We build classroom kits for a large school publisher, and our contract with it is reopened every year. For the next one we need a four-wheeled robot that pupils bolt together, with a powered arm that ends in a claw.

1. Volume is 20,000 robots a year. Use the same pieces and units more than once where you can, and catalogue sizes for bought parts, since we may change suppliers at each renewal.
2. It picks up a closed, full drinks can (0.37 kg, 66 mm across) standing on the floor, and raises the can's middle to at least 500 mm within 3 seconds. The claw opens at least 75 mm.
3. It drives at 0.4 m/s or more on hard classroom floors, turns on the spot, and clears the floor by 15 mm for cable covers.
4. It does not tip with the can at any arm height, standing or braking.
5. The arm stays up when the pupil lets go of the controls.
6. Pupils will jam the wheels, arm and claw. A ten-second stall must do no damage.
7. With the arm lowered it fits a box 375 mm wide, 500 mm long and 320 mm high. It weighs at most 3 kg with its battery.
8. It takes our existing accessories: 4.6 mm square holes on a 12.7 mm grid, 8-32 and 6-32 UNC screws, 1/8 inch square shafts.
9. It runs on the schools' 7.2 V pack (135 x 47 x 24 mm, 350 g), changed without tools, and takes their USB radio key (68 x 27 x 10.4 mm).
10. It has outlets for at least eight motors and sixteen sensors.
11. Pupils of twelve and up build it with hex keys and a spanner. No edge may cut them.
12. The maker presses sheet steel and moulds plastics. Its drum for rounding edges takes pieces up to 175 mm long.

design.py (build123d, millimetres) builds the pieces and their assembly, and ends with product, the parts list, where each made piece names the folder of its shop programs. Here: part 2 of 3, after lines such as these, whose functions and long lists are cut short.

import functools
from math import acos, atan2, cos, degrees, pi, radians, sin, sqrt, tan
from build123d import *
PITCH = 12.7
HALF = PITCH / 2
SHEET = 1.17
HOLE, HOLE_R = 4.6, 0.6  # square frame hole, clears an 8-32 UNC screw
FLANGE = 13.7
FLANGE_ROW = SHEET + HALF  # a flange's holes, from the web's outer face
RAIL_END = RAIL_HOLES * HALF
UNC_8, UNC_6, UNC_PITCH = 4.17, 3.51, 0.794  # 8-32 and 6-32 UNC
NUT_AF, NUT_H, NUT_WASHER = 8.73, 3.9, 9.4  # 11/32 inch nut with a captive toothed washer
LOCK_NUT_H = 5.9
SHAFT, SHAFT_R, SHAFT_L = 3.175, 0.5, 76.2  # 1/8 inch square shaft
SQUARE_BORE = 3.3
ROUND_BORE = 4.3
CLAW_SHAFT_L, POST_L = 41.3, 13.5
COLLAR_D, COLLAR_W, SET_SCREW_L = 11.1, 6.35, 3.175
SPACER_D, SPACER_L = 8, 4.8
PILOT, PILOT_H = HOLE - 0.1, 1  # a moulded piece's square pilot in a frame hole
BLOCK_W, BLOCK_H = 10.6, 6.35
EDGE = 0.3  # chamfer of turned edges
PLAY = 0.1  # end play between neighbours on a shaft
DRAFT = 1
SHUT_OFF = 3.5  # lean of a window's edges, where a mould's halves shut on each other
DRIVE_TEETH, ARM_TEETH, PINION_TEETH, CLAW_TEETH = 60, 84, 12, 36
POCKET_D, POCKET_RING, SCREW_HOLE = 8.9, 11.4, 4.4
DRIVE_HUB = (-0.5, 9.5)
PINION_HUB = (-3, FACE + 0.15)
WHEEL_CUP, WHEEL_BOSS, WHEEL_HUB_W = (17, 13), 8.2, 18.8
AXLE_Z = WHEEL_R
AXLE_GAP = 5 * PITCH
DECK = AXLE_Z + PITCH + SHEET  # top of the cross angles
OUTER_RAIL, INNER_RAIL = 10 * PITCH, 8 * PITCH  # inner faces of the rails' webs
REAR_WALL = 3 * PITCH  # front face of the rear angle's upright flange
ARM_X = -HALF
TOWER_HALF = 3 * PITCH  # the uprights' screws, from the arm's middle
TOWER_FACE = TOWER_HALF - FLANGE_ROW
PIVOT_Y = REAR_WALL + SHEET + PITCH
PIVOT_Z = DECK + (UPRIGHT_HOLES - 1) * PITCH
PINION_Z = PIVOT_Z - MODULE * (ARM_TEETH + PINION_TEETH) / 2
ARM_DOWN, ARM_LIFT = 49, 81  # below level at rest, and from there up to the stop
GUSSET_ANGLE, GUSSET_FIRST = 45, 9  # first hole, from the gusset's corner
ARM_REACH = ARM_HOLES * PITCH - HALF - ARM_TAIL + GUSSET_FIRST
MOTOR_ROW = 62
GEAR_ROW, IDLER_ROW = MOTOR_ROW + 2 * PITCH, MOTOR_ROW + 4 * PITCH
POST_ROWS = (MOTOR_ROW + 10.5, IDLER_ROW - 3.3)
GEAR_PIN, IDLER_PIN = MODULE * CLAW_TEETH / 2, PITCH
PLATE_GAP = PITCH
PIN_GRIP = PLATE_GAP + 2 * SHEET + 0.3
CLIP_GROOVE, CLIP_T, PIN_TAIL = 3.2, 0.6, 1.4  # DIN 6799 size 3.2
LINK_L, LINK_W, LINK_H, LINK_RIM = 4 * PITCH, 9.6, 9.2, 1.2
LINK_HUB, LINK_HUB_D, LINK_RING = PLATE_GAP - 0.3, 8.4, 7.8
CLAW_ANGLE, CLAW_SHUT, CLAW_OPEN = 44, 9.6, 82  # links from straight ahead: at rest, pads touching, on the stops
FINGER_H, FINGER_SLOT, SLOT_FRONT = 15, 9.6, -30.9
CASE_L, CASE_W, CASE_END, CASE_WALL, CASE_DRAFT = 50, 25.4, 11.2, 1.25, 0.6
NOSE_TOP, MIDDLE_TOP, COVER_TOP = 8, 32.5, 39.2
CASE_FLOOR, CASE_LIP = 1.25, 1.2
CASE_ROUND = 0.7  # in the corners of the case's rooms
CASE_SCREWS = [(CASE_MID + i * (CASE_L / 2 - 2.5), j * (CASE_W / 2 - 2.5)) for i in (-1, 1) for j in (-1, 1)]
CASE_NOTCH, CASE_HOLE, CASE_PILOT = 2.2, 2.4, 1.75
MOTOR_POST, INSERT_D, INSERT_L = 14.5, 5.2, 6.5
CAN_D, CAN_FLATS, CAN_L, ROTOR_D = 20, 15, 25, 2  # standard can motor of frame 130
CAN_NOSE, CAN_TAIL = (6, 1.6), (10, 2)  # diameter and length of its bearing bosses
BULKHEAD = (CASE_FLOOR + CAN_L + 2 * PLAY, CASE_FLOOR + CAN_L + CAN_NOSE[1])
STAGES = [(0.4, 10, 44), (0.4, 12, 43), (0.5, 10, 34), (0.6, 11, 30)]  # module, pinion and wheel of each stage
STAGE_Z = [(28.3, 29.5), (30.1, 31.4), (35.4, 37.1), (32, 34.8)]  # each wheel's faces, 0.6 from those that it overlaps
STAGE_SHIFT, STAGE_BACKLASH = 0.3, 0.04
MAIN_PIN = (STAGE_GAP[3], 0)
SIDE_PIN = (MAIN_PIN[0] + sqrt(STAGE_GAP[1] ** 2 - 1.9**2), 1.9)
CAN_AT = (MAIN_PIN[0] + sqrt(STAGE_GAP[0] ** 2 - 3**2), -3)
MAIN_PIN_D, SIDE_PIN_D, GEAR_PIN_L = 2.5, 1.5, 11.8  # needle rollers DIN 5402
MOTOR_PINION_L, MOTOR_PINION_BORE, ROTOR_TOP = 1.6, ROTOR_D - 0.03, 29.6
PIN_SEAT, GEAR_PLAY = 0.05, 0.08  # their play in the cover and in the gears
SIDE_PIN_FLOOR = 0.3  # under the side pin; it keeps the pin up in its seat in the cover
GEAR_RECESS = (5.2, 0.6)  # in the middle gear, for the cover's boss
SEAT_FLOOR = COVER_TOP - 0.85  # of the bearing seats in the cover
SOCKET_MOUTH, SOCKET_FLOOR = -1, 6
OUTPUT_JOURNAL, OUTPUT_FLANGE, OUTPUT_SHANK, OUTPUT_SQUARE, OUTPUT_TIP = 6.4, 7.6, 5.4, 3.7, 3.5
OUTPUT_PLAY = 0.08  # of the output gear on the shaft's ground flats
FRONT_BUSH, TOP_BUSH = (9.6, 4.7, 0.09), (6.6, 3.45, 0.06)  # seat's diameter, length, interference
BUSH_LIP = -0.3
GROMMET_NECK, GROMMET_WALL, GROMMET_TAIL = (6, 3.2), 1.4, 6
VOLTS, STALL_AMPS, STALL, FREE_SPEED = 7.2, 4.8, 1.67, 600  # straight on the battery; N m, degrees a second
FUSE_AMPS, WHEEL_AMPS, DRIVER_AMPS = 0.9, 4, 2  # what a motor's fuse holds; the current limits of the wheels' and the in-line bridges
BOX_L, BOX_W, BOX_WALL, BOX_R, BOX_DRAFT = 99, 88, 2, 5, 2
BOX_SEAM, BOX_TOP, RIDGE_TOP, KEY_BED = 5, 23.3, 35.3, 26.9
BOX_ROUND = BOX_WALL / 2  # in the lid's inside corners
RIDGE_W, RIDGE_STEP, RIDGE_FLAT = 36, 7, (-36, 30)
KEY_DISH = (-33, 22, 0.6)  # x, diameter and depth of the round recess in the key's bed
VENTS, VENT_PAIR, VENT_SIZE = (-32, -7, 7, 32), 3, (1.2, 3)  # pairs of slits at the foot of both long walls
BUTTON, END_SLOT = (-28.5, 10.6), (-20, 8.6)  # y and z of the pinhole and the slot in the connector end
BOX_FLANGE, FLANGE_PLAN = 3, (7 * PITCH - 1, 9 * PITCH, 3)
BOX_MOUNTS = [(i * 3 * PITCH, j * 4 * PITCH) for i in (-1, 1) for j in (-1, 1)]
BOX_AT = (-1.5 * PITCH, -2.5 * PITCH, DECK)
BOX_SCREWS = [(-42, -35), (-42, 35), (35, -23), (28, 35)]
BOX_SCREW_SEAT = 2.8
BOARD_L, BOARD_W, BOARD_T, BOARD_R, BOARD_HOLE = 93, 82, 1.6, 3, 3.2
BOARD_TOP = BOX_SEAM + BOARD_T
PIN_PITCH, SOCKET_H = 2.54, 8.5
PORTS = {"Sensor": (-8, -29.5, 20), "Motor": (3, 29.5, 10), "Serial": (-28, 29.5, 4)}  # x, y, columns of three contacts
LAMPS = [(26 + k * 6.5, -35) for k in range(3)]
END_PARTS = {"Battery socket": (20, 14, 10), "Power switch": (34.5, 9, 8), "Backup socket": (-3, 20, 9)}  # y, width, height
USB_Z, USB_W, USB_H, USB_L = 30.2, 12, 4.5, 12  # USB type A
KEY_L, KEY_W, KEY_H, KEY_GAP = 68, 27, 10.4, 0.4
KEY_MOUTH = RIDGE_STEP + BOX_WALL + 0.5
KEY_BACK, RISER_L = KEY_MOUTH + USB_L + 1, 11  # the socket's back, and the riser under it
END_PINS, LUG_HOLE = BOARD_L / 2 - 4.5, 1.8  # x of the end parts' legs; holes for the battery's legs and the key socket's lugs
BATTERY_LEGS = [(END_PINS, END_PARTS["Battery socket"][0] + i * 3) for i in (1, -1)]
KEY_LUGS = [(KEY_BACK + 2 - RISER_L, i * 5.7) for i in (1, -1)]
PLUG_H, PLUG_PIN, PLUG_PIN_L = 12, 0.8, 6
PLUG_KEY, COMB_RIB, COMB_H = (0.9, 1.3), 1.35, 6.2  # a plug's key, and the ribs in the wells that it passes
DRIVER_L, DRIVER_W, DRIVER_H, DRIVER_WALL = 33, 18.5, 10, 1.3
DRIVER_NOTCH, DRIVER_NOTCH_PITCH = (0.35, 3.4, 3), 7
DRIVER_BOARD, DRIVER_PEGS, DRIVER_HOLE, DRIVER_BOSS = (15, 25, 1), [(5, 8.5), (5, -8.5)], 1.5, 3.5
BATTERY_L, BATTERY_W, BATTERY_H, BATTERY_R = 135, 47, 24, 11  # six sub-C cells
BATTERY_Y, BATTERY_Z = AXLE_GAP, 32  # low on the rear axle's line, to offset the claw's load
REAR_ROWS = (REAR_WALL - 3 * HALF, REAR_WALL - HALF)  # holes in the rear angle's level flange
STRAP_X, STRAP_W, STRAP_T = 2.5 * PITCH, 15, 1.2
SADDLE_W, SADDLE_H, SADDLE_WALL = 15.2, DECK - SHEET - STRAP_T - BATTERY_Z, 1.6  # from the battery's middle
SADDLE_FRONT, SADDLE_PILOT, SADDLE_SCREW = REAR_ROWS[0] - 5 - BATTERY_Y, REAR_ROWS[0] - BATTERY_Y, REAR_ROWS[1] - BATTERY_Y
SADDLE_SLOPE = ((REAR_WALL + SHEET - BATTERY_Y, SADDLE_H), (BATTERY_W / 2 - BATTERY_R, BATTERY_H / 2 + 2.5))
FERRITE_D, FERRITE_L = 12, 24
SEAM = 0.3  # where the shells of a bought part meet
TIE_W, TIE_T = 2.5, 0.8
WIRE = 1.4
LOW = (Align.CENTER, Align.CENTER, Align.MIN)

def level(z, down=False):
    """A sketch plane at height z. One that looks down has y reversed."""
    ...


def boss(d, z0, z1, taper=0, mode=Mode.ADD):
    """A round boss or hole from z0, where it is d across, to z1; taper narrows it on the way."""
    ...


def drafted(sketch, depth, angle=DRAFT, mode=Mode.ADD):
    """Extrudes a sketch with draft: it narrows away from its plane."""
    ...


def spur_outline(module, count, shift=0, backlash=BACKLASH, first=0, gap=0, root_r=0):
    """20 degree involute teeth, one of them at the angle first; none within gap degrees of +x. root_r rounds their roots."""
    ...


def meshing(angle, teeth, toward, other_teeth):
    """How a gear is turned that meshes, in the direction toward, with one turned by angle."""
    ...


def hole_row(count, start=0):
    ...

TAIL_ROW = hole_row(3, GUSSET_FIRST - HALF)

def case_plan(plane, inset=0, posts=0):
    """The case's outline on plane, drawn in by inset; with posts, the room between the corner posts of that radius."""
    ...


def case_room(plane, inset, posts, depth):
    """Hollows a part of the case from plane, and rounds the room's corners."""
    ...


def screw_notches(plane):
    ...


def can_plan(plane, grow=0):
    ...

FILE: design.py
def lead_notch():
    """Takes the grommet's neck, in the cover's rim."""
    width, height = GROMMET_NECK
    with BuildPart() as notch:
        with BuildSketch(Plane.YZ.offset(CASE_L - CASE_END)):
            with Locations((0, MIDDLE_TOP)):
                Trapezoid(width + 2 * height * tan(radians(SHUT_OFF)), height, 90 - SHUT_OFF, align=(Align.CENTER, Align.MIN))
        extrude(amount=2, both=True)
    return notch.part


def make_motor_cover():
    # The lips, bosses and seats inside
    roof, wheel_top = COVER_TOP - CASE_FLOOR, STAGE_Z[2][1]
    module, _, teeth = STAGES[2]
    with BuildPart() as part:
        drafted(case_plan(level(MIDDLE_TOP)), COVER_TOP - MIDDLE_TOP, CASE_DRAFT)
        chamfer(part.edges().group_by(Axis.Z)[-1], 0.9)
        case_room(level(MIDDLE_TOP), CASE_WALL, 3.4, roof - MIDDLE_TOP)
        screw_notches(level(COVER_TOP, down=True))
        with BuildSketch(level(MIDDLE_TOP, down=True), mode=Mode.PRIVATE) as lips:  # they centre the cover on the middle case's corner posts
            add(case_plan(Plane.XY, CASE_WALL + CASE_ROUND + 2 * PLAY, 2.23))
            add(case_plan(Plane.XY, CASE_WALL, 3.4), mode=Mode.SUBTRACT)
        drafted(lips.sketch, CASE_LIP, 7)
        with BuildSketch(level(roof, down=True)):  # the bushing's seat is open toward the middle gear; the teeth press the shaft the other way
            Circle(TOP_BUSH[0] / 2 + 1.2)
            with Locations(MAIN_PIN):
                Circle(module * (teeth / 2 + 1.4), mode=Mode.SUBTRACT)
            Rectangle(TOP_BUSH[0], 4.6, align=(Align.MIN, Align.CENTER), mode=Mode.SUBTRACT)
        extrude(amount=TOP_BUSH[1] - 0.6)
        boss(TOP_BUSH[0], SEAT_FLOOR, MIDDLE_TOP, mode=Mode.SUBTRACT)
        for at, d, foot, lift in ((MAIN_PIN, MAIN_PIN_D, wheel_top - GEAR_RECESS[1] + PLAY, 0), (SIDE_PIN, SIDE_PIN_D, wheel_top + PLAY, SIDE_PIN_FLOOR)):
            with Locations(at):
                boss(d + 2.2, roof, foot, DRAFT)
                boss(d + PIN_SEAT, foot, SEAT_FLOOR + lift, mode=Mode.SUBTRACT)
                boss(d + 0.5, foot, foot + EDGE, 40, Mode.SUBTRACT)
        add(lead_notch(), mode=Mode.SUBTRACT)
        with Locations(*CASE_SCREWS):
            boss(CASE_HOLE, MIDDLE_TOP, COVER_TOP, mode=Mode.SUBTRACT)
    return part.part


def stage_pinion(stage):
    return spur_outline(STAGES[stage][0], STAGES[stage][1], STAGE_SHIFT, STAGE_BACKLASH)


def stage_wheel(stage):
    return spur_outline(STAGES[stage][0], STAGES[stage][2], -STAGE_SHIFT, STAGE_BACKLASH)


def make_motor_pinion():
    with BuildPart() as part:
        extrude(stage_pinion(0), MOTOR_PINION_L)
        boss(MOTOR_PINION_BORE, 0, MOTOR_PINION_L, mode=Mode.SUBTRACT)
    return part.part


def cluster(stage, length):
    """The wheel of one stage with the pinion of the next"""
    extrude(stage_wheel(stage), STAGE_Z[stage][1] - STAGE_Z[stage][0])
    extrude(stage_pinion(stage + 1), length)


def make_first_cluster():
    low = STAGE_Z[0][0]
    with BuildPart() as part:
        cluster(0, STAGE_Z[1][1] - low)
        boss(MAIN_PIN_D + 1.5, 0, STAGE_Z[3][0] - PLAY - low)  # thrust boss, under the middle gear
        boss(MAIN_PIN_D + GEAR_PLAY, 0, GEAR_PIN_L, mode=Mode.SUBTRACT)
    return part.part


def make_second_cluster():
    with BuildPart() as part:
        cluster(1, STAGE_Z[2][1] - STAGE_Z[1][0])
        boss(SIDE_PIN_D + GEAR_PLAY, 0, GEAR_PIN_L, mode=Mode.SUBTRACT)
    return part.part


def make_middle_gear():
    """Fitted with its wheel toward the cover, so that the output's top bushing has room beside it."""
    with BuildPart() as part:
        cluster(2, STAGE_Z[2][1] - STAGE_Z[3][0])
        boss(GEAR_RECESS[0], 0, GEAR_RECESS[1], mode=Mode.SUBTRACT)
        boss(MAIN_PIN_D + GEAR_PLAY, 0, GEAR_PIN_L, mode=Mode.SUBTRACT)
    return part.part


def make_output_gear():
    with BuildPart() as part:
        extrude(stage_wheel(3), STAGE_Z[3][1] - STAGE_Z[3][0])
        Box(OUTPUT_SQUARE + OUTPUT_PLAY, OUTPUT_SQUARE + OUTPUT_PLAY, 10, mode=Mode.SUBTRACT)
    return part.part


OUTPUT_SHOULDER = BUSH_LIP + FRONT_BUSH[1] + 2 * PLAY
OUTPUT_TOP = SEAT_FLOOR - 2 * PLAY


def make_output_shaft():
    low, high = STAGE_Z[3]
    with BuildPart() as part:
        boss(OUTPUT_JOURNAL, SOCKET_MOUTH, OUTPUT_SHOULDER)
        boss(OUTPUT_FLANGE, OUTPUT_SHOULDER, NOSE_TOP)
        boss(OUTPUT_SHANK, NOSE_TOP, low)
        with Locations((0, 0, low)):
            Box(OUTPUT_SQUARE, OUTPUT_SQUARE, high - low, align=LOW)
        boss(OUTPUT_TIP, high, OUTPUT_TOP)
        chamfer(part.edges().group_by(Axis.Z)[-1], EDGE)
        with Locations((0, 0, SOCKET_MOUTH)):  # takes the 1/8 inch square shaft
            Box(SQUARE_BORE, SQUARE_BORE, SOCKET_FLOOR - SOCKET_MOUTH, align=LOW, mode=Mode.SUBTRACT)
    return part.part


def bushing(d, length, interference, journal):
    """Pressed to the floor of its seat, where the output shaft's flange or gear shuts it in"""
    with BuildPart() as part:
        boss(d + interference, 0, length)
        boss(journal + 0.08, 0, length, mode=Mode.SUBTRACT)
    return part.part


def make_front_bushing():
    return bushing(*FRONT_BUSH, OUTPUT_JOURNAL)


def make_top_bushing():
    return bushing(*TOP_BUSH, OUTPUT_TIP)


# ================================================================ controller, drivers and battery holder
def make_controller_base():
    with BuildPart() as part:
        with BuildSketch(level(BOX_SEAM, down=True)):
            RectangleRounded(BOX_L, BOX_W, BOX_R)
        extrude(amount=BOX_SEAM, taper=DRAFT)
        with BuildSketch(level(BOX_FLANGE, down=True)):
            RectangleRounded(*FLANGE_PLAN)
        extrude(amount=BOX_FLANGE, taper=DRAFT)
        with BuildSketch(level(BOX_SEAM, down=True)):
            RectangleRounded(BOX_L - 2 * BOX_WALL, BOX_W - 2 * BOX_WALL, BOX_R - BOX_WALL)
        extrude(amount=BOX_SEAM - BOX_WALL, taper=DRAFT, mode=Mode.SUBTRACT)
        with BuildSketch():  # holes and slots on the frame's grid
            with GridLocations(3 * PITCH, 8 * PITCH, 3, 2):
                Circle(2.25)
            with GridLocations(3 * PITCH, 8 * PITCH, 2, 2):
                SlotCenterToCenter(PITCH, 4.5)
        extrude(amount=BOX_FLANGE, mode=Mode.SUBTRACT)
        with Locations(*BOX_SCREWS):
            boss(9, BOX_WALL, BOX_SEAM, DRAFT)
            boss(6.2, 0, BOX_SCREW_SEAT, DRAFT, Mode.SUBTRACT)
            boss(BOARD_HOLE, 0, BOX_SEAM, mode=Mode.SUBTRACT)
    return part.part


def lid_body(wall):
    """The lid's outside, or with wall its inside: a box with a ridge that slopes down at both ends, and a channel in it for the radio key."""
    with BuildPart() as part:
        with BuildSketch(level(BOX_SEAM)):
            RectangleRounded(BOX_L - 2 * wall, BOX_W - 2 * wall, BOX_R - wall)
        extrude(amount=BOX_TOP - BOX_SEAM - wall, taper=BOX_DRAFT)
        fillet(part.edges().group_by(Axis.Z)[-1], 3 - wall)
        foot, end, eaves = BOX_TOP - 4 - wall, BOX_L / 2 - 1.2 - wall, BOX_TOP + 0.5 - wall / 2
        with BuildPart() as ridge:
            with BuildSketch(Plane.XZ):
                Polygon((-end, foot), (end, foot), (end - 0.2, eaves), (RIDGE_FLAT[1] - wall / 4, RIDGE_TOP - wall), (RIDGE_FLAT[0] + wall / 2, RIDGE_TOP - wall), (0.2 - end, eaves), align=None)
            extrude(amount=RIDGE_W, both=True)
            with BuildSketch(Plane.YZ):
                with Locations((0, foot)):
                    Trapezoid(RIDGE_W + 1.5 - 2 * wall, 20, 79, align=(Align.CENTER, Align.MIN))
            extrude(amount=BOX_L, both=True, mode=Mode.INTERSECT)
            with BuildPart(mode=Mode.SUBTRACT) as bed:
                with BuildSketch(level(RIDGE_TOP, down=True)):
                    with Locations((RIDGE_STEP + wall + 0.2, 0)):
                        Rectangle(BOX_L, KEY_W + 2 * (KEY_GAP + wall + 0.2), align=(Align.MAX, Align.CENTER))
                extrude(amount=RIDGE_TOP - KEY_BED + wall, taper=1.4)
                if not wall:
                    fillet(bed.edges().group_by(Axis.Z)[0].filter_by(Axis.X), BOX_ROUND)
            if wall:
                fillet(ridge.edges().filter_by(lambda e: e.bounding_box().max.Z > foot + 1), BOX_ROUND)
    return part.part


def socket_size(columns):
    return columns * PIN_PITCH + 0.5, 3 * PIN_PITCH + 0.5


WELL_FLOOR = BOARD_TOP + SOCKET_H


def lid_openings():
    """The port wells, lamp holes, connector windows and vents."""
    with BuildPart() as openings:
        for x, y, columns in PORTS.values():
            length, width = socket_size(columns)
            with BuildSketch(level(BOX_TOP, down=True)):
                with Locations((x, -y)):
                    RectangleRounded(length + 3.6, width + 7.6, 1)
            extrude(amount=BOX_TOP - WELL_FLOOR, taper=2)
            with BuildSketch(level(WELL_FLOOR)):  # a plug's key passes between the outer ribs; turned round, it lands on an inner one
                for out, ribs in ((1, columns + 1), (-1, columns)):
                    with Locations((x, y + out * (1 if y > 0 else -1) * (width / 2 + 2.3))):
                        with GridLocations(PIN_PITCH, 0, ribs, 1):
                            Rectangle(COMB_RIB, 4)
            extrude(amount=COMB_H, taper=0.6, mode=Mode.SUBTRACT)
            with Locations((x, y, WELL_FLOOR - 1.6)):
                Box(length + 0.4, width + 0.4, 1.6, align=LOW)
        with Locations(*[(x, side * (BOX_W / 2 - 1), BOX_SEAM) for x in VENTS for side in (1, -1)]):
            with GridLocations(VENT_PAIR, 0, 2, 1):
                Box(VENT_SIZE[0], 2 * BOX_WALL, VENT_SIZE[1], align=LOW)
        with Locations(*LAMPS):
            boss(3.3, BOX_TOP - BOX_WALL, BOX_TOP)
        for y, width, height in END_PARTS.values():
            rise = height + BOARD_T + 0.2
            with BuildSketch(Plane.YZ.offset(BOX_L / 2 - 3)):
                with Locations((y, BOX_SEAM)):
                    Trapezoid(width + 0.4 + 2 * rise * tan(radians(SHUT_OFF)), rise, 90 - SHUT_OFF, align=(Align.CENTER, Align.MIN))
            extrude(amount=5)
    return openings.part


def key_window():
    with BuildPart() as window:
        with Locations((RIDGE_STEP + 0.7, 0, USB_Z)):
            Box(3.4, USB_W + 1.6, USB_H + 2 * KEY_GAP)
    return window.part


def end_holes():
    """The pinhole to the pairing button, and the slot beside it."""
    with BuildPart() as holes:
        with BuildSketch(Plane.YZ.offset(BOX_L / 2 - 3)):
            with Locations(BUTTON):
                Circle(1)
            with Locations(END_SLOT):
                SlotOverall(6, 1.6)
        extrude(amount=4)
    return holes.part


def make_controller_lid():
    with BuildPart() as part:
        add(lid_body(0))
        add(lid_body(BOX_WALL), mode=Mode.SUBTRACT)
        with BuildSketch(level(BOX_TOP - 1, down=True)):  # the wells' walls
            for x, y, columns in PORTS.values():
                length, width = socket_size(columns)
                with Locations((x, -y)):
                    RectangleRounded(length + 6.8, width + 10.8, 2.6)
        extrude(amount=BOX_TOP - 1 - WELL_FLOOR + 1.6, taper=2)
        fillet(part.edges(Select.NEW), BOX_ROUND)
        with Locations(*BOX_SCREWS):
            boss(6.4, BOX_TOP - 1, BOARD_TOP, DRAFT)
            boss(2.35, BOARD_TOP, BOARD_TOP + 13, 0.5, Mode.SUBTRACT)
        with BuildSketch(level(RIDGE_TOP - 1, down=True)):  # a rib behind the key's socket takes the push of plugging in
            with Locations((KEY_BACK + PLAY, 0)):
                Rectangle(1.6, USB_W + 4, align=(Align.MIN, Align.CENTER))
        extrude(amount=RIDGE_TOP - KEY_BED, taper=0.6)
        with Locations((KEY_DISH[0], 0)):
            boss(KEY_DISH[1], KEY_BED, KEY_BED - KEY_DISH[2], 10, Mode.SUBTRACT)
        for opening in (lid_openings(), key_window(), end_holes()):
            add(opening, mode=Mode.SUBTRACT)
    return part.part


def make_controller_board():
    with BuildPart() as part:
        with BuildSketch():
            RectangleRounded(BOARD_L, BOARD_W, BOARD_R)
            with Locations(*BOX_SCREWS):
                Circle(BOARD_HOLE / 2, mode=Mode.SUBTRACT)
            with Locations(*BATTERY_LEGS, *KEY_LUGS):
                Circle(LUG_HOLE / 2, mode=Mode.SUBTRACT)
        extrude(amount=BOARD_T)
    return part.part


def make_driver_shell():
    """One of two like halves."""
    depth, seat = DRIVER_H / 2, DRIVER_BOARD[2] / 2 + PLAY
    with BuildPart() as part:
        with BuildSketch():
            RectangleRounded(DRIVER_W, DRIVER_L, 2)
        extrude(amount=depth, taper=2)
        fillet(part.edges().group_by(Axis.Z)[-1], 1.2)
        with BuildSketch():
            RectangleRounded(DRIVER_W - 2 * DRIVER_WALL, DRIVER_L - 2 * DRIVER_WALL, 0.8)
        extrude(amount=depth - DRIVER_WALL, taper=2, mode=Mode.SUBTRACT)
        with Locations((0, DRIVER_L / 2), (0, -DRIVER_L / 2)):
            Box(GROMMET_NECK[0], 4, GROMMET_NECK[1], mode=Mode.SUBTRACT)
        with Locations((0, 0, depth - DRIVER_NOTCH[2])):  # two shallow notches in each long edge
            with GridLocations(DRIVER_W, DRIVER_NOTCH_PITCH, 2, 2):
                Box(2 * DRIVER_NOTCH[0] + 0.3, *DRIVER_NOTCH[1:], align=LOW, mode=Mode.SUBTRACT)
        with Locations(*DRIVER_PEGS):
            boss(DRIVER_BOSS, depth - 1, seat, DRAFT)
        with Locations(DRIVER_PEGS[0]):
            boss(DRIVER_HOLE - 0.1, seat, -2)
        with Locations(DRIVER_PEGS[1]):
            boss(DRIVER_HOLE, seat, 3, mode=Mode.SUBTRACT)
    return part.part


def make_driver_board():
    with BuildPart() as part:
        with BuildSketch():
            RectangleRounded(*DRIVER_BOARD[:2], 1)
            with Locations(*DRIVER_PEGS):
                Circle(DRIVER_HOLE / 2, mode=Mode.SUBTRACT)
        extrude(amount=DRIVER_BOARD[2])
    return part.part


def battery_room(length):
    with BuildPart() as part:
        with BuildSketch(Plane.YZ):
            RectangleRounded(BATTERY_W, BATTERY_H, BATTERY_R)
        extrude(amount=length / 2, both=True)
    return part.part


def saddle_body(wall):
    """The saddle's outside, or with wall its inside, whose corners are round: a box whose top slopes down behind the rear angle."""
    knee, tail = (Vector(0, *point) for point in SADDLE_SLOPE)
    with BuildPart() as part:
        with BuildSketch():
            with Locations((0, (SADDLE_FRONT + tail.Y) / 2)):
                RectangleRounded(SADDLE_W - 2 * wall, tail.Y - SADDLE_FRONT - 2 * wall, 2.4 - 0.75 * wall)
        extrude(amount=SADDLE_H - wall, taper=0.6)
        split(bisect_by=Plane(knee, z_dir=Vector(1, 0, 0).cross(tail - knee)).offset(-wall), keep=Keep.BOTTOM)
        if wall:
            fillet(part.edges().filter_by(lambda e: e.bounding_box().min.Z > 1), wall / 2)
    return part.part


def make_battery_saddle():
    """Holds the battery out behind the rear angle, by one screw and a pilot in the next hole"""
    ceiling = SADDLE_H - SADDLE_WALL
    with BuildPart() as part:
        add(saddle_body(0))
        add(saddle_body(SADDLE_WALL), mode=Mode.SUBTRACT)
        add(battery_room(2 * SADDLE_W), mode=Mode.SUBTRACT)
        with BuildSketch(level(ceiling, down=True)):  # the lock nut's pocket
            with Locations((0, -SADDLE_SCREW)):
                RegularPolygon(NUT_AF / 2 + 1.2 * SADDLE_WALL, 6, major_radius=False, rotation=90)
                RegularPolygon(NUT_AF / 2 + 0.06, 6, major_radius=False, rotation=90, mode=Mode.SUBTRACT)
        extrude(amount=LOCK_NUT_H - 1.5, taper=0.6)
        with Locations((0, SADDLE_SCREW)):
            boss(SCREW_HOLE, ceiling, SADDLE_H, mode=Mode.SUBTRACT)
        with BuildSketch(level(SADDLE_H)):
            with Locations((0, SADDLE_PILOT)):
                RectangleRounded(PILOT, PILOT, HOLE_R)
        extrude(amount=STRAP_T + PILOT_H, taper=DRAFT)
    return part.part


# ================================================================ bought parts
def button_screw(d, length):
    head, height, key = 1.9 * d, 0.53 * d, 0.57 * d
    with BuildPart() as part:
        with BuildSketch(Plane.XZ):
            with BuildLine():
                Polyline((0.42 * d, height), (0, height), (0, -length), (d / 2 - 0.4, -length), (d / 2, 0.4 - length), (d / 2, 0), (head / 2, 0), (head / 2, 0.4))
                RadiusArc((0.42 * d, height), (head / 2, 0.4), 1.1 * d)
            make_face()
        revolve(axis=Axis.Z)
        with BuildSketch(level(height)):
            RegularPolygon(key / 2, 6, major_radius=False)
        extrude(amount=-0.7 * height, mode=Mode.SUBTRACT)
    return part.part


def make_nut():
    with BuildPart() as part:
        with BuildSketch(level(0.6)):
            RegularPolygon(NUT_AF / 2, 6, major_radius=False)
        extrude(amount=NUT_H - 0.6)
        boss(NUT_WASHER, 0, 0.6)
        boss(UNC_8, 0, NUT_H, mode=Mode.SUBTRACT)
    return part.part


def make_lock_nut():
    with BuildPart() as part:
        with BuildSketch():
            RegularPolygon(NUT_AF / 2, 6, major_radius=False)
        extrude(amount=LOCK_NUT_H - 1.7)
        boss(NUT_AF - 0.3, 0, LOCK_NUT_H)
        fillet(part.edges().group_by(Axis.Z)[-1], 0.9)
        boss(UNC_8, 0, LOCK_NUT_H, mode=Mode.SUBTRACT)
    return part.part


def make_set_screw():
    with BuildPart() as part:
        boss(UNC_8, 0, 0.9 - SET_SCREW_L)
        boss(UNC_8, 0.9 - SET_SCREW_L, -SET_SCREW_L, 45)
        with BuildSketch():
            RegularPolygon(1, 6, major_radius=False)
        extrude(amount=-1.6, mode=Mode.SUBTRACT)
    return part.part


def make_push_rivet():
    # The body and the pin that spreads it are drawn as one
    grip = SHEET + BLOCK_H
    with BuildPart() as part:
        boss(8, 0, 1, 10)
        boss(6, 1, 2, 20)
        boss(ROUND_BORE - 0.1, 0, -grip)
        boss(ROUND_BORE + 0.8, -grip, -grip - 3.6, 15)
        with Locations((0, 0, -grip - 3.6)):
            Box(1.4, 8, 9, align=LOW, mode=Mode.SUBTRACT)
    return part.part


def tapping_screw(d, length):
    with BuildPart() as part:
        boss(1.9 * d, 0, 0.45 * d)
        boss(1.9 * d, 0.45 * d, 0.83 * d, 40)
        boss(d, 0, 0.8 * d - length)
        boss(d, 0.8 * d - length, -length, 27)
        with Locations(Pos(0, 0, 0.83 * d), Pos(0, 0, 0.83 * d) * Rot(0, 0, 90)):
            Box(d, 0.22 * d, d, mode=Mode.SUBTRACT)
    return part.part


def make_clip():
    with BuildPart() as part:
        with BuildSketch():
            Circle(3.5)
            Circle(CLIP_GROOVE / 2, mode=Mode.SUBTRACT)
            Polygon((0, -1.35), (1.5, -1.35), (4, -2.2), (4, 2.2), (1.5, 1.35), (0, 1.35), align=None, mode=Mode.SUBTRACT)
        extrude(amount=CLIP_T)
    return part.part


def dowel(d):
    with BuildPart() as part:
        boss(d, 0, GEAR_PIN_L)
        chamfer(part.edges().filter_by(GeomType.CIRCLE), 0.15)
    return part.part


def make_insert():
    with BuildPart() as part:
        boss(INSERT_D + 0.04, 0, INSERT_L)
        boss(HOLE - 0.25, 0, -0.9)  # pilot in the frame's hole
        boss(UNC_6, -0.9, INSERT_L, mode=Mode.SUBTRACT)
    return part.part


CAN_TAGS = [(CAN_AT[0] + CAN_D / 2 + 1, y, 9) for y in (-4.5, -0.5)]


def make_motor_can():
    with BuildPart() as part:
        extrude(can_plan(level(CASE_FLOOR)), CAN_L)
        with Locations(*CAN_TAGS):
            Box(3.6, 1.6, 0.4)
        with Locations(CAN_AT):
            boss(CAN_TAIL[0], CASE_FLOOR, CASE_FLOOR - CAN_TAIL[1])
            boss(CAN_NOSE[0], CASE_FLOOR + CAN_L, BULKHEAD[1])
            boss(ROTOR_D + 0.04, CASE_FLOOR + 1, BULKHEAD[1], mode=Mode.SUBTRACT)
    return part.part


def make_motor_rotor():
    with BuildPart() as part:
        boss(ROTOR_D, CASE_FLOOR + 1.1, ROTOR_TOP)
    return part.part


def make_motor_fuse():
    with BuildPart() as part:
        with Locations((0, 1.5, 2)):
            Box(2, 7, 7, align=LOW)
        fillet(part.edges().filter_by(Axis.X), 2)
        boss(0.8, 0, 3)
    return part.part


def grommet(poles):
    """Strain relief, moulded onto a flat lead; z runs out of the case from the wall's outer face."""
    width, height = GROMMET_NECK
    with BuildPart() as part:
        with BuildSketch():
            RectangleRounded(width + 2, height + 1.6, 1.2)
        extrude(amount=GROMMET_TAIL, taper=7)
        with Locations((0, 0, -GROMMET_WALL)):
            Box(width, height, GROMMET_WALL, align=LOW)
        with Locations((0, 0, -GROMMET_WALL - 0.7)):
            Box(width + 1.6, height + 1.4, 0.7, align=LOW)
        Box(poles * WIRE, WIRE, 20, mode=Mode.SUBTRACT)
    return part.part


def port_socket(columns, blanked=()):
    """The ports in blanked lack their inner contact, and take two-pin plugs only."""
    with BuildPart() as part:
        Box(*socket_size(columns), SOCKET_H, align=LOW)
        with Locations(*[((k - (columns + 1) / 2) * PIN_PITCH, row * PIN_PITCH) for k in range(1, columns + 1) for row in (1, 0, -1)[: 2 if k in blanked else 3]]):
            boss(PLUG_PIN, SOCKET_H, SOCKET_H - PLUG_PIN_L - 0.5, mode=Mode.SUBTRACT)
    return part.part


def plug(poles):
    """A three-pin plug has a key at its minus end. A two-pin plug has one at each end: turned round, it reverses its motor."""
    with BuildPart() as part:
        Box(PIN_PITCH - 0.1, poles * PIN_PITCH, PLUG_H, align=LOW)
        with Locations(*[(0, end * (poles * PIN_PITCH + PLUG_KEY[1]) / 2) for end in ((1, -1) if poles == 2 else (1,))]):
            Box(*PLUG_KEY, COMB_H, align=LOW)
        with GridLocations(0, PIN_PITCH, 1, poles):
            boss(PLUG_PIN, 0, -PLUG_PIN_L)
    return part.part


def make_lead_socket():
    with BuildPart() as part:
        with Locations((0, 0, -PLUG_H)):
            Box(PIN_PITCH + 0.4, 2 * PIN_PITCH + 0.4, PLUG_H, align=LOW)
        with GridLocations(0, PIN_PITCH, 1, 2):
            boss(PLUG_PIN, 0, -PLUG_PIN_L - 0.5, mode=Mode.SUBTRACT)
    return part.part


END_DEPTH, BATTERY_PLUG = 12, (12.4, 8.4, 13)  # the plug's width, height and length outside the socket

def end_part(name):
    """A part on the board's edge; its face is x = 0, flush with the lid."""
    _, width, height = END_PARTS[name]
    with BuildPart() as part:
        with Locations((-END_DEPTH / 2, 0)):
            Box(END_DEPTH, width, height, align=LOW)
        with Locations((0, 0, height / 2)):
            if name == "Power switch":
                Box(5, 3, 3)
            elif name == "Battery socket":
                Box(18, *BATTERY_PLUG[:2], mode=Mode.SUBTRACT)
            else:
                with GridLocations(0, width / 2, 1, 2):
                    Box(14, width / 2 - 2, height - 2.4, mode=Mode.SUBTRACT)
    return part.part


def make_battery_plug():
    width, height, length = BATTERY_PLUG
    with BuildPart() as part:
        with Locations(((length - 9) / 2, 0)):
            Box(length + 9, width + 0.03, height + 0.03)
        with Locations((length / 2, 0, height / 2)):  # latch
            Box(length - 4, 4, 2.4)
    return part.part


def make_key_socket():
    with BuildPart() as part:
        with Locations((USB_L / 2 + 0.5, 0, USB_Z - BOARD_TOP - 0.1)):
            Box(USB_L + 1, USB_W + 1, USB_H + 0.8)
        with Locations((KEY_BACK - KEY_MOUTH - RISER_L / 2, 0)):
            Box(RISER_L, USB_W + 1, USB_Z - BOARD_TOP - 2, align=LOW)
        with Locations((0, 0, USB_Z - BOARD_TOP)):
            Box(2 * (USB_L - 2), USB_W, USB_H, mode=Mode.SUBTRACT)
    return part.part


def make_radio_key():
    seam = KEY_H - 4
    with BuildPart() as part:
        with BuildSketch() as plan:
            with Locations((-KEY_L / 2, 0)):
                RectangleRounded(KEY_L, KEY_W, 4)
        extrude(amount=KEY_H)
        chamfer(part.edges().group_by(Axis.Z)[-1], 2)
        with BuildSketch(level(seam)):
            add(plan.sketch)
            offset(plan.sketch, -SEAM, mode=Mode.SUBTRACT)
        extrude(amount=SEAM, mode=Mode.SUBTRACT)
        with BuildSketch(Plane.XZ):  # the free end is undercut
            Polygon((-KEY_L, 0), (3 - KEY_L, 0), (-KEY_L, seam - SEAM), align=None)
        extrude(amount=KEY_W, both=True, mode=Mode.SUBTRACT)
        with Locations((USB_L / 2, 0, USB_Z - KEY_BED - KEY_GAP)):
            Box(USB_L, USB_W + 0.03, USB_H + 0.03)
    return part.part


def make_lamp():
    with BuildPart() as part:
        boss(3.8, 0, BOX_TOP - BOX_WALL - BOARD_TOP - 1)
        boss(3, 0, BOX_TOP - BOARD_TOP)
        fillet(part.edges().group_by(Axis.Z)[-1], 1.2)
    return part.part


def make_battery():
    return battery_room(BATTERY_L)


def make_battery_strap():
    """A loop round saddle and battery."""
    # Drawn shut; it hangs open until the battery is in
    y, z = BATTERY_W / 2 - BATTERY_R, BATTERY_H / 2 - BATTERY_R

    def touch(point, centre, side):
        reach = Vector(point) - Vector(centre)
        return Vector(centre) + reach.normalized().rotate(Axis.Z, side * degrees(acos(BATTERY_R / reach.length))) * BATTERY_R

    with BuildSketch() as inside:
        with BuildLine():
            run = Polyline(touch(SADDLE_SLOPE[1], (y, z), -1), *SADDLE_SLOPE[::-1], (SADDLE_FRONT, SADDLE_H), (SADDLE_FRONT, 0), touch((SADDLE_FRONT, 0), (-y, -z), 1))
            RadiusArc(run @ 1, (-y, -BATTERY_H / 2), -BATTERY_R)
            Line((-y, -BATTERY_H / 2), (y, -BATTERY_H / 2))
            RadiusArc((y, -BATTERY_H / 2), (BATTERY_W / 2, -z), -BATTERY_R)
            Line((BATTERY_W / 2, -z), (BATTERY_W / 2, z))
            RadiusArc((BATTERY_W / 2, z), run @ 0, -BATTERY_R)
        make_face()
    with BuildPart() as part:
        with BuildSketch(Plane.YZ):
            offset(inside.sketch, STRAP_T)
            add(inside.sketch, mode=Mode.SUBTRACT)
        extrude(amount=STRAP_W / 2, both=True)
        with BuildSketch(level(SADDLE_H)):
            with Locations((0, SADDLE_PILOT), (0, SADDLE_SCREW)):
                RectangleRounded(HOLE, HOLE, HOLE_R)
        extrude(amount=STRAP_T, mode=Mode.SUBTRACT)
    return part.part


def make_ferrite():
    # Its two hinged halves are drawn shut, as one
    with BuildPart() as part:
        boss(FERRITE_D, -FERRITE_L / 2, FERRITE_L / 2)
        chamfer(part.edges().filter_by(GeomType.CIRCLE), 2.2)
        with BuildSketch(Plane.XZ):
            Rectangle(FERRITE_D, FERRITE_L)
            with BuildSketch(mode=Mode.SUBTRACT) as core:
                Rectangle(FERRITE_D - 2 * SEAM, FERRITE_L - 2 * SEAM)
                chamfer(core.vertices(), 2.2)
        extrude(amount=SEAM / 2, both=True, mode=Mode.SUBTRACT)
        with Locations((FERRITE_D / 2 - 0.4, 0, 4.5), (FERRITE_D / 2 - 0.4, 0, -4.5)):  # the shell's catches
            Box(1.6, 3, 4)
        boss(3.6, -FERRITE_L, FERRITE_L, mode=Mode.SUBTRACT)
    return part.part


def cable_tie(loop, head):
    """A tie drawn tight round the outline loop, with its head at head."""
    with BuildSketch() as inside:
        Polygon(*loop, align=None)
    with BuildPart() as part:
        with BuildSketch():
            offset(inside.sketch, TIE_T)
            add(inside.sketch, mode=Mode.SUBTRACT)
        extrude(amount=TIE_W / 2, both=True)
        with Locations(head):
            Box(4, 4.2, 4.4)
            Box(1.8, 5, TIE_W + 0.3, mode=Mode.SUBTRACT)  # the pawl's slot
    return part.part


# Each kind of tie: the outline that it is drawn round, and where its head sits
TIE_FRONT = -DRIVER_H - SHEET
BRACE_TIE = ([(-HALF, -SHEET / 2), (2, -SHEET / 2), (HALF, -WIRE - 0.9), (HALF + WIRE + 0.6, -WIRE - 0.9), (HALF + WIRE + 0.6, WIRE + 0.9), (HALF, WIRE + 0.9), (2, SHEET / 2), (-HALF, SHEET / 2)], (HALF + WIRE + 2.8, 0))
TOWER_TIE = ([(0, TIE_FRONT), (0, HALF - 1.9), (-SHEET - 0.5, HALF - 1.9), (-FLANGE, 0), (-DRIVER_W, -SHEET), (-DRIVER_W, TIE_FRONT)], (-DRIVER_W - 2.2, TIE_FRONT + 2))
WAIST_TIE = ([(-DRIVER_H, -DRIVER_W / 2), (0, -PITCH), (FLANGE_ROW, -PITCH), (FLANGE_ROW, PITCH), (0, PITCH), (-DRIVER_H, DRIVER_W / 2)], (-DRIVER_H - 2.2, -6))
ARM_TIE_W, ARM_TIE_H = SHEET + WIRE + 2 * PLAY, FLANGE - FLANGE_ROW - HOLE / 2
ARM_TIE = ([(0, 0), (0, -ARM_TIE_H), (ARM_TIE_W, -ARM_TIE_H), (ARM_TIE_W, 0)], (ARM_TIE_W + 2.2, -ARM_TIE_H / 2))
HANK_TIE = ([(-3.4, -6), (3.4, -6), (3.4, 6), (-3.4, 6)], (5.6, 0))

# ================================================================ assembly
X, Y, Z = Vector(1, 0, 0), Vector(0, 1, 0), Vector(0, 0, 1)
ARM = Pos(ARM_X, PIVOT_Y, PIVOT_Z) * Rot(ARM_DOWN, 0, 0)  # -y runs down the arm
CLAW = ARM * Pos(0, -ARM_REACH, PITCH) * Rot(-GUSSET_ANGLE, 0, 0)  # -y runs out to the fingers, z = 0 is midway between the plates
BOX = Pos(BOX_AT)
BRACES = {side: Location(Plane((ARM_X + side * TOWER_HALF, -RAIL_END - 2 * SHEET, AXLE_Z - PITCH), x_dir=-X, z_dir=Y)) for side in (1, -1)}
SIDES = {1: "left", -1: "right"}

places, bodies = {}, {"chassis": []}
joins, joints, stops, couples, loops, drives, cables, wheels = [], [], [], [], [], [], [], []


def at(place, *point):
    return (place * Pos(*point)).position


def way(place, *direction):
    return at(place, *direction) - place.position


def facing(point, z_dir, x_dir=None):
    return Location(Plane(point, x_dir=x_dir, z_dir=z_dir))


def crosswise(x, y, z, side, turn=0):
    """On a shaft along x, with z toward side; turn is the shaft's angle about +x."""
    return Pos(x, y, z) * Rot(turn, 0, 0) * facing((0, 0, 0), X * side, Y)


def copy_of(piece, place, body):
    places.setdefault(piece, []).append(place)
    name = f"{piece}-{len(places[piece])}"
    bodies.setdefault(body, []).append(name)
    return name


def put(steps, piece, spots, body="chassis", source=(0, 0, 1), travel=20, **how):
    """Adds copies of a piece as one step; source is the side that they come from, in the piece's own axes."""
    spots = spots if isinstance(spots, list) else [spots]
    names = [copy_of(piece, spot, body) for spot in spots]
    steps.append({"put": names, **(how or {"from": way(spots[0], *source), "travel": travel})})
    return names if len(names) > 1 else names[0]


def put_group(steps, name, group, source, travel):
    steps += [{"group": name, "steps": group}, {"put": ["@" + name], "from": source, "travel": travel}]


def bolt(steps, screw, spots, grip, body="chassis", nut_path=None, nut="Nut"):
    """Screws with their heads on spots, and nuts behind the grip. Nuts in a tight place go in first, along nut_path."""
    nuts = [spot * Pos(0, 0, -grip) * Rot(180, 0, 0) for spot in spots]
    if nut_path:
        put(steps, nut, nuts, body, path=nut_path)
    put(steps, screw, spots, body, travel=SCREWS[screw][1] + 1)
    if not nut_path:
        put(steps, nut, nuts, body, travel=SCREWS[screw][1] - grip + 0.5)


def rivet(steps, block, holes, body="chassis", **how):
    """A bearing block on its sheet, and push rivets from the far side through the holes named by their number from the middle."""
    name = put(steps, "Bearing block", block, body, travel=10, **how)
    if holes:
        rivets = put(steps, "Push rivet", [block * Pos(k * PITCH, 0, -SHEET) * Rot(180, 0, 0) for k in holes], body, travel=12)
        joins.extend([one, name, "snap"] for one in (rivets if len(holes) > 1 else [rivets]))


def lock(steps, collar, body, **how):
    put(steps, "Set screw", collar * Pos(SHAFT / 2 + SET_SCREW_L, 0, COLLAR_W / 2) * Rot(0, 90, 0), body, travel=5, **how)


def hinge(name, on, point, axis, **more):
    joints.append({"name": name, "type": "hinge", "on": on, "moves": name, "at": point, "axis": axis, **more})


def mesh(follower, driver, ratio, between):
    couples.append({"follows": follower, "drive": driver, "ratio": ratio, "between": between})


# Button head screws that have no nut carry a nylon patch
PATCHED = {"Claw standoff screw": (UNC_8, 6.35), "Arm standoff screw": (UNC_8, 12.7), "Short motor screw": (UNC_6, 6.35), "Long motor screw": (UNC_6, 12.7)}
SCREWS = {"Short screw": (UNC_8, 6.35), "Medium screw": (UNC_8, 12.7), "Long screw": (UNC_8, 38.1), **PATCHED}
MOTOR_LEAD = Pos(CASE_L - CASE_END + 0.05, 0, MIDDLE_TOP + GROMMET_NECK[1] / 2) * facing((0, 0, 0), X, Y)
motors = {}


def gearmotor(name, place, on, output, axis, turn=0):
    """Builds one gearmotor on the body on. Its output belongs to the body output, whose joint turns about axis."""
    steps, front, back = [], [], []
    seat = lambda point, z, angle=0: place * Pos(*point, z) * Rot(0, 0, angle)
    centres = [CAN_AT, MAIN_PIN, SIDE_PIN, MAIN_PIN, (0, 0)]
    train, angles = [f"{name} {part}" for part in ("rotor", "first cluster", "second cluster", "middle gear")] + [output], [turn]
    for k in (3, 2, 1, 0):
        toward = degrees(atan2(centres[k][1] - centres[k + 1][1], centres[k][0] - centres[k + 1][0]))
        angles.insert(0, meshing(angles[0], STAGES[k][2], toward, STAGES[k][1]))
    can, rotor = copy_of("Motor can", place, on), copy_of("Motor rotor", seat(CAN_AT, 0), train[0])
    steps.append({"put": [can, rotor]})
    gears = [put(steps, "Motor pinion", seat(CAN_AT, ROTOR_TOP - MOTOR_PINION_L, angles[0]), train[0], travel=4)]
    fuse = put(steps, "Motor fuse", seat(CAN_TAGS[1][:2], CAN_TAGS[1][2] + 0.2), on, travel=5)
    middle = put(steps, "Motor middle case", place, on, travel=25)
    for piece, point, floor in (("Main gear pin", MAIN_PIN, 0), ("Side gear pin", SIDE_PIN, SIDE_PIN_FLOOR)):
        joins.append([put(steps, piece, seat(point, BULKHEAD[0] + floor), on, travel=10), middle, "press"])
    put(steps, "Motor output shaft", seat((0, 0), 0, turn), output, (0, 0, -1), 40)
    nose = put(front, "Motor nose", place, on)
    pressed = [put(front, "Front bushing", seat((0, 0), BUSH_LIP), on, travel=12), *put(front, "Post insert", [seat((k * PITCH, 0), -MOTOR_POST) for k in (1, 2)], on, (0, 0, -1), 8)]
    put_group(steps, f"{name} nose", front, way(place, 0, 0, -1), 12)
    put(steps, "Case screw", [seat(point, CASE_NOTCH) * Rot(180, 0, 0) for point in CASE_SCREWS], on, travel=15)
    # Both pins and all teeth get lithium gear grease, NLGI 2, before the cover goes on
    for k, piece in ((0, "First cluster gear"), (1, "Second cluster gear"), (3, "Motor output gear")):
        gears.append(put(steps, piece, seat(centres[k + 1], STAGE_Z[k][0], angles[k + 1]), train[k + 1], travel=14))
    gears.insert(3, put(steps, "Motor middle gear", seat(MAIN_PIN, STAGE_Z[2][1], angles[3]) * Rot(180, 0, 0), train[3], (0, 0, -1), 14))
    put(steps, "Grommet", place * MOTOR_LEAD, on, (0, 1, 0), 5)
    cover = put(back, "Motor cover", place, on)
    joins.append([put(back, "Top bushing", seat((0, 0), SEAT_FLOOR - TOP_BUSH[1]), on, (0, 0, -1), 8), cover, "press"])
    put_group(steps, f"{name} cover", back, way(place, 0, 0, 1), 10)
    put(steps, "Case screw", [seat(point, COVER_TOP - CASE_NOTCH) for point in CASE_SCREWS], on, travel=15)
    joins.extend([[gears[0], rotor, "press"], [fuse, can, "solder"], *[[piece, nose, "press"] for piece in pressed]])
    for k in (3, 2, 1, 0):
        hinge(train[k], on, at(place, *centres[k], STAGE_Z[k][0] + 1), axis)
        mesh(train[k], train[k + 1], -STAGES[k][2] / STAGES[k][1], gears[k : k + 2])
    motors[name] = (place, on, [can, rotor])
    return steps


def drive(joint, motor, ratio, amps):
    """Rated at the current that the motor's fuse holds, and peak at its bridge's limit."""
    # The torque is taken to follow the current; the open gears lose some 5% more
    torque = lambda current: round(STALL * ratio * current / STALL_AMPS, 2)
    drives.append({"joint": joint, "by": motors[motor][2], "rated": torque(FUSE_AMPS), "peak": torque(amps), "speed": round(FREE_SPEED / ratio), "brake": False})


def build_frame(steps):
    put(steps, "Cross angle", facing((0, -RAIL_END - SHEET, DECK), -Z, Y))
    top_screws = []
    for side, hand in SIDES.items():
        for web in (INNER_RAIL, OUTER_RAIL):
            group, inner = [], web == INNER_RAIL
            put(group, "Chassis rail", facing((side * (web + SHEET), 0, AXLE_Z), -X * side, Z))
            block = lambda y: facing((side * (web + SHEET * inner), y, AXLE_Z), X * side * (1 if inner else -1), Y)
            for y in (-AXLE_GAP, AXLE_GAP)[not inner :]:
                rivet(group, block(y), (-1, 1))
            rivet(group, block(-PITCH * inner), () if inner else (-1, 1))
            if inner:
                hinge(f"{hand} motor shaft", "chassis", (side * OUTER_RAIL, 0, AXLE_Z), X)
                motor = facing((side * (web - MOTOR_POST), 0, AXLE_Z), -X * side, -Y)
                put_group(group, f"{hand} motor", gearmotor(f"{hand} motor", motor, "chassis", f"{hand} motor shaft", X), -X * side, 20)
                put(group, "Long motor screw", [motor * Pos(k * PITCH, 0, -MOTOR_POST - SHEET - BLOCK_H) * Rot(180, 0, 0) for k in (1, 2)], travel=14)
                drive(f"{hand} drive", f"{hand} motor", 1, WHEEL_AMPS)
            put_group(steps, f"{hand} {'inner' if inner else 'outer'} rail", group, -Z, 40)
            x = side * (web - HALF)
            bolt(steps, "Short screw", [facing((x, -RAIL_END - SHEET, AXLE_Z - HALF), -Y, X)], 2 * SHEET)
            bolt(steps, "Short screw", [Pos(x, 3 * HALF - RAIL_END, DECK)], 2 * SHEET)
            if not inner:  # this block would stand in the spanner's way
                rivet(steps, block(-AXLE_GAP), (-1, 1), path=[-X * side * 2 * PILOT_H, -Z * 30])
            top_screws += [Pos(x, y, DECK) for y in REAR_ROWS[not inner :]]
    put(steps, "Cross angle", facing((0, REAR_WALL + SHEET, DECK - SHEET), Z, -Y))
    bolt(steps, "Short screw", top_screws, 2 * SHEET)


def build_drives(steps):
    gear_x = OUTER_RAIL + SHEET + 2 * PLAY - DRIVE_HUB[0]
    spacer_x = gear_x + DRIVE_HUB[1]
    wheel_x = spacer_x + SPACER_L + WHEEL_HUB_W / 2
    end_x = wheel_x + WHEEL_HUB_W / 2
    for side, hand in SIDES.items():
        for y, body in ((0, f"{hand} motor shaft"), (-AXLE_GAP, f"{hand} drive"), (AXLE_GAP, f"{hand} rear wheel")):
            turn = 180 / DRIVE_TEETH if y else 0
            on_shaft = lambda x, more=0: crosswise(side * x, y, AXLE_Z, side, turn + more)
            collars = [on_shaft(OUTER_RAIL - BLOCK_H - PLAY - COLLAR_W, -90), on_shaft(end_x if y else spacer_x, 90 if y else -90)]
            put(steps, "Shaft collar", collars[0], body, (1, 0, 0), 25)
            put(steps, "Shaft", on_shaft(end_x + COLLAR_W - SHAFT_L if y else INNER_RAIL - MOTOR_POST - SOCKET_FLOOR + PLAY), body, travel=SHAFT_L)
            gear = put(steps, "Drive gear", on_shaft(gear_x), body, travel=45)
            if y:
                put(steps, "Spacer", on_shaft(spacer_x), body, travel=35)
                group, wheel = [], crosswise(side * wheel_x, y, AXLE_Z, -1, turn)
                hub, tyre = copy_of("Wheel hub", wheel, body), copy_of("Tyre", wheel, body)
                group += [{"put": [hub]}, {"put": [tyre], "in_place": "poured"}]  # injected over the hub in a second mould
                put_group(steps, body, group, X * side, 35)
                joins.append([tyre, hub, "overmould"])
                hinge(body, "chassis", (side * OUTER_RAIL, y, AXLE_Z), X)
                if y < 0:
                    mesh(f"{hand} motor shaft", body, -1, [middle_gear, gear])
                else:
                    mesh(body, f"{hand} motor shaft", -1, [gear, middle_gear])
                wheels.append([body, tyre])
            else:
                middle_gear = gear
            put(steps, "Shaft collar", collars[1], body, travel=25)
            for collar in collars:
                lock(steps, collar, body)


def build_battery(steps):
    for side, hand in SIDES.items():
        group, place = [], Pos(side * STRAP_X, BATTERY_Y, BATTERY_Z)
        put(group, "Battery saddle", place)
        put(group, "Lock nut", place * Pos(0, SADDLE_SCREW, SADDLE_H - SADDLE_WALL) * Rot(180, 0, 90), travel=SADDLE_H)
        put_group(steps, f"{hand} saddle", group, -Z, 40)
        put(steps, "Battery strap", place, in_place="wound")
        put(steps, "Medium screw", Pos(side * STRAP_X, REAR_ROWS[1], DECK), travel=14)


def build_controller(steps):
    group = []
    board = put(group, "Controller board", BOX * Pos(0, 0, BOX_SEAM))
    soldered = [put(group, f"{name} socket", BOX * Pos(x, y, BOARD_TOP), travel=10) for name, (x, y, _) in PORTS.items()]
    soldered += [put(group, name, BOX * Pos(BOX_L / 2 - 0.3, y, BOARD_TOP), travel=10) for name, (y, _, _) in END_PARTS.items()]
    soldered += [put(group, "Key socket", BOX * Pos(KEY_MOUTH, 0, BOARD_TOP), travel=10), *put(group, "Status lamp", [BOX * Pos(*lamp, BOARD_TOP) for lamp in LAMPS], travel=10)]
    joins.extend([name, board, "solder"] for name in soldered)
    put(group, "Controller base", BOX, source=(0, 0, -1), travel=10)
    put(group, "Controller lid", BOX, travel=35)
    put(group, "Controller screw", [BOX * Pos(*point, BOX_SCREW_SEAT) * Rot(180, 0, 0) for point in BOX_SCREWS], travel=18)
    put_group(steps, "controller", group, Z, 40)
    bolt(steps, "Medium screw", [BOX * Pos(*point, BOX_FLANGE) for point in BOX_MOUNTS], BOX_FLANGE + SHEET)
    joins.append([put(steps, "Radio key", BOX * Pos(RIDGE_STEP - PLAY, 0, KEY_BED + KEY_GAP), source=(-1, 0, 0), travel=15), "Key socket-1", "press"])


PINION_TURN = meshing(ARM_DOWN, ARM_TEETH, 270, PINION_TEETH)


def build_tower(steps):
    on_pinion = lambda x, side=1, more=0: crosswise(ARM_X + x, PIVOT_Y, PINION_Z, side, PINION_TURN + more)
    hinge("arm", "chassis", ARM.position, X, range=[-ARM_LIFT, 0])
    hinge("arm pinion", "chassis", (ARM_X, PIVOT_Y, PINION_Z), X)
    motor = facing((ARM_X + TOWER_FACE + SHEET + MOTOR_POST, PIVOT_Y, PINION_Z), X, -Z)
    shaft_end = TOWER_FACE + SHEET + MOTOR_POST + SOCKET_FLOOR - POST_L - 2 * PLAY
    for side, hand in SIDES.items():
        group, web = [], ARM_X + side * TOWER_FACE
        put(group, "Upright", facing((web, PIVOT_Y, DECK), X * side, Y * side))
        block = lambda z: facing((web, PIVOT_Y, z), -X * side, Z)
        rivet(group, block(PIVOT_Z - PITCH), (0, -1))
        rivet(group, block(PINION_Z), (1,) if side > 0 else (1, -1))
        if side > 0:
            put(group, "Shaft coupler", on_pinion(TOWER_FACE + SHEET + 0.3), "arm pinion", travel=15)
            put(group, "Coupler post", on_pinion(shaft_end + PLAY), "arm pinion", travel=15)
            put_group(group, "arm motor", gearmotor("arm motor", motor, "chassis", "arm pinion", X, PINION_TURN + 90), X, 20)
            put(group, "Long motor screw", motor * Pos(PITCH, 0, -MOTOR_POST - SHEET - BLOCK_H) * Rot(180, 0, 0), travel=14)
            put(group, "Short motor screw", motor * Pos(2 * PITCH, 0, -MOTOR_POST - SHEET) * Rot(180, 0, 0), travel=8)
        put_group(steps, f"{hand} upright", group, Y if side > 0 else -X, 30)
        for z in hole_row(2, DECK):
            bolt(steps, "Short screw", [facing((ARM_X + side * TOWER_HALF, REAR_WALL, z), -Y, X)], 2 * SHEET, nut_path=[Y * 8, X * side * 20, Y * 60])
        if side > 0:  # the pinion shaft goes ready dressed into the coupler, and the right upright over its free end
            dressed = []
            put(dressed, "Shaft", on_pinion(shaft_end, -1), "arm pinion")
            for end in SIDES:
                collar = on_pinion(end * (PITCH + PINION_HUB[0]), -end)
                put(dressed, "Shaft collar", collar, "arm pinion", (0, 0, -1), SHAFT_L / 2)
                lock(dressed, collar, "arm pinion")
                put(dressed, "Arm pinion", on_pinion(end * PITCH, end), "arm pinion", travel=SHAFT_L / 2)
                put(dressed, "Spacer", on_pinion(end * (PITCH + PINION_HUB[1] + PLAY), end), "arm pinion", travel=SHAFT_L / 2)
            put_group(steps, "pinion shaft", dressed, -X, 20)
    mesh("arm pinion", "arm", -ARM_TEETH / PINION_TEETH, ["Arm pinion-1", "Arm gear-1"])
    drive("arm", "arm motor", ARM_TEETH / PINION_TEETH, DRIVER_AMPS)


def build_claw():
    steps, spot = [], lambda x, s, z=0, turn=0: CLAW * Pos(x, -s, z) * Rot(0, 0, turn)
    top, up = PLATE_GAP / 2 + SHEET, way(CLAW, 0, 0, 1)
    turn = meshing(CLAW_ANGLE - 90 + 90 / CLAW_TEETH, CLAW_TEETH, 90, PINION_TEETH)
    gear_links, idlers = {1: "claw", -1: "right gear link"}, {}
    hinge("claw", "arm", spot(GEAR_PIN, GEAR_ROW).position, up, range=[CLAW_SHUT - CLAW_ANGLE, CLAW_OPEN - CLAW_ANGLE])
    hinge("right gear link", "arm", spot(-GEAR_PIN, GEAR_ROW).position, up)
    hinge("claw pinion", "arm", spot(GEAR_PIN, MOTOR_ROW).position, up)
    put(steps, "Claw plate", CLAW * Pos(0, 0, top) * Rot(180, 0, 0), "arm")
    posts = [*[(0, s) for s in POST_ROWS], *[(side * HALF, TAIL_ROW[2]) for side in SIDES]]  # those in the tails make one beam of both necks
    put(steps, "Claw standoff", [spot(*post, -PLATE_GAP / 2) for post in posts], "arm", (0, 0, -1), 15)
    put(steps, "Claw standoff screw", [spot(*post, top) for post in posts], "arm", travel=8)
    put(steps, "Gusset sleeve", spot(0, GUSSET_FIRST + HALF) * facing((0, 0, 0), X, Y), "arm", (0, -1, 0), 15)
    collar = spot(GEAR_PIN, MOTOR_ROW, top + PLAY, turn)
    put(steps, "Shaft collar", collar, "claw pinion", travel=10)
    motor = spot(GEAR_PIN, MOTOR_ROW, top + MOTOR_POST, 180)
    put_group(steps, "claw motor", gearmotor("claw motor", motor, "arm", "claw pinion", up, turn), up, 20)
    put(steps, "Short motor screw", [motor * Pos(k * PITCH, 0, -MOTOR_POST - SHEET) * Rot(180, 0, 0) for k in (1, 2)], "arm", travel=8)
    put(steps, "Claw shaft", spot(GEAR_PIN, MOTOR_ROW, top + MOTOR_POST + SOCKET_FLOOR - PLAY - CLAW_SHAFT_L, turn), "claw pinion", (0, 0, -1), CLAW_SHAFT_L)
    lock(steps, collar, "claw pinion")
    put(steps, "Claw spring", spot(0, IDLER_ROW), "arm", (0, 0, -1), 15)
    link = lambda side, x, s: spot(side * x, s, 0, side * CLAW_ANGLE - 90)
    for side, hand in SIDES.items():
        put(steps, "Gear link", link(side, GEAR_PIN, GEAR_ROW), gear_links[side], (0, 0, -1), 15)
        idlers[side] = put(steps, "Idler link", link(side, IDLER_PIN, IDLER_ROW), f"{hand} idler", (0, 0, -1), 15)
    put(steps, "Claw pinion", spot(GEAR_PIN, MOTOR_ROW, -LINK_HUB / 2, turn), "claw pinion", (0, 0, -1), 18)
    bottom = []
    put(bottom, "Claw plate", CLAW * Pos(0, 0, -PLATE_GAP / 2) * Rot(180, 0, 0), "arm")
    rivet(bottom, spot(GEAR_PIN - PITCH, MOTOR_ROW, -top) * Rot(180, 0, 0), (0, -1), "arm")
    put_group(steps, "bottom plate", bottom, -up, 15)
    put(steps, "Claw standoff screw", [spot(*post, -top) * Rot(180, 0, 0) for post in posts], "arm", travel=8)

    def pin(spots, body):
        for one in spots:
            put(steps, "Claw pin", one, body, travel=19)
            put(steps, "Retaining clip", one * Pos(0, 0, -PIN_GRIP - CLIP_T), body, (-1, 0, 0), 5)

    for side, hand in SIDES.items():
        pin([spot(side * x, s, top, 90 + side * 90) for x, s in ((GEAR_PIN, GEAR_ROW), (IDLER_PIN, IDLER_ROW))], "arm")
        knuckle, idler = (link(side, x, s) * Pos(LINK_L, 0) * Rot(0, 0, 90 - side * CLAW_ANGLE) for x, s in ((GEAR_PIN, GEAR_ROW), (IDLER_PIN, IDLER_ROW)))
        place, body = knuckle * Rot(0, 90 - side * 90, 0), f"{hand} finger"
        finger, pad = copy_of("Finger", place, body), copy_of("Finger pad", place, body)
        group = [{"put": [finger]}, {"put": [pad], "in_place": "poured"}]  # injected over the finger in a second mould
        put_group(steps, body, group, way(place, 0.7, -0.7, 0).normalized(), 40)
        joins.append([pad, finger, "overmould"])
        pin([end * Pos(0, 0, FINGER_H / 2) * Rot(0, 0, 90 + side * 90) for end in (knuckle, idler)], body)
        hinge(body, gear_links[side], knuckle.position, up)
        hinge(f"{hand} idler", "arm", spot(side * IDLER_PIN, IDLER_ROW).position, up)
        stops.append({"joint": "claw", "at": CLAW_OPEN - CLAW_ANGLE, "between": [idlers[side], finger]})
        loops.append({"between": [body, f"{hand} idler"], "at": idler.position, "axis": up})
    mesh("right gear link", "claw", -1, ["Gear link-2", "Gear link-1"])
    mesh("claw pinion", "claw", -CLAW_TEETH / PINION_TEETH, ["Claw pinion-1", "Gear link-1"])
    drive("claw", "claw motor", CLAW_TEETH / PINION_TEETH, DRIVER_AMPS)
    return steps
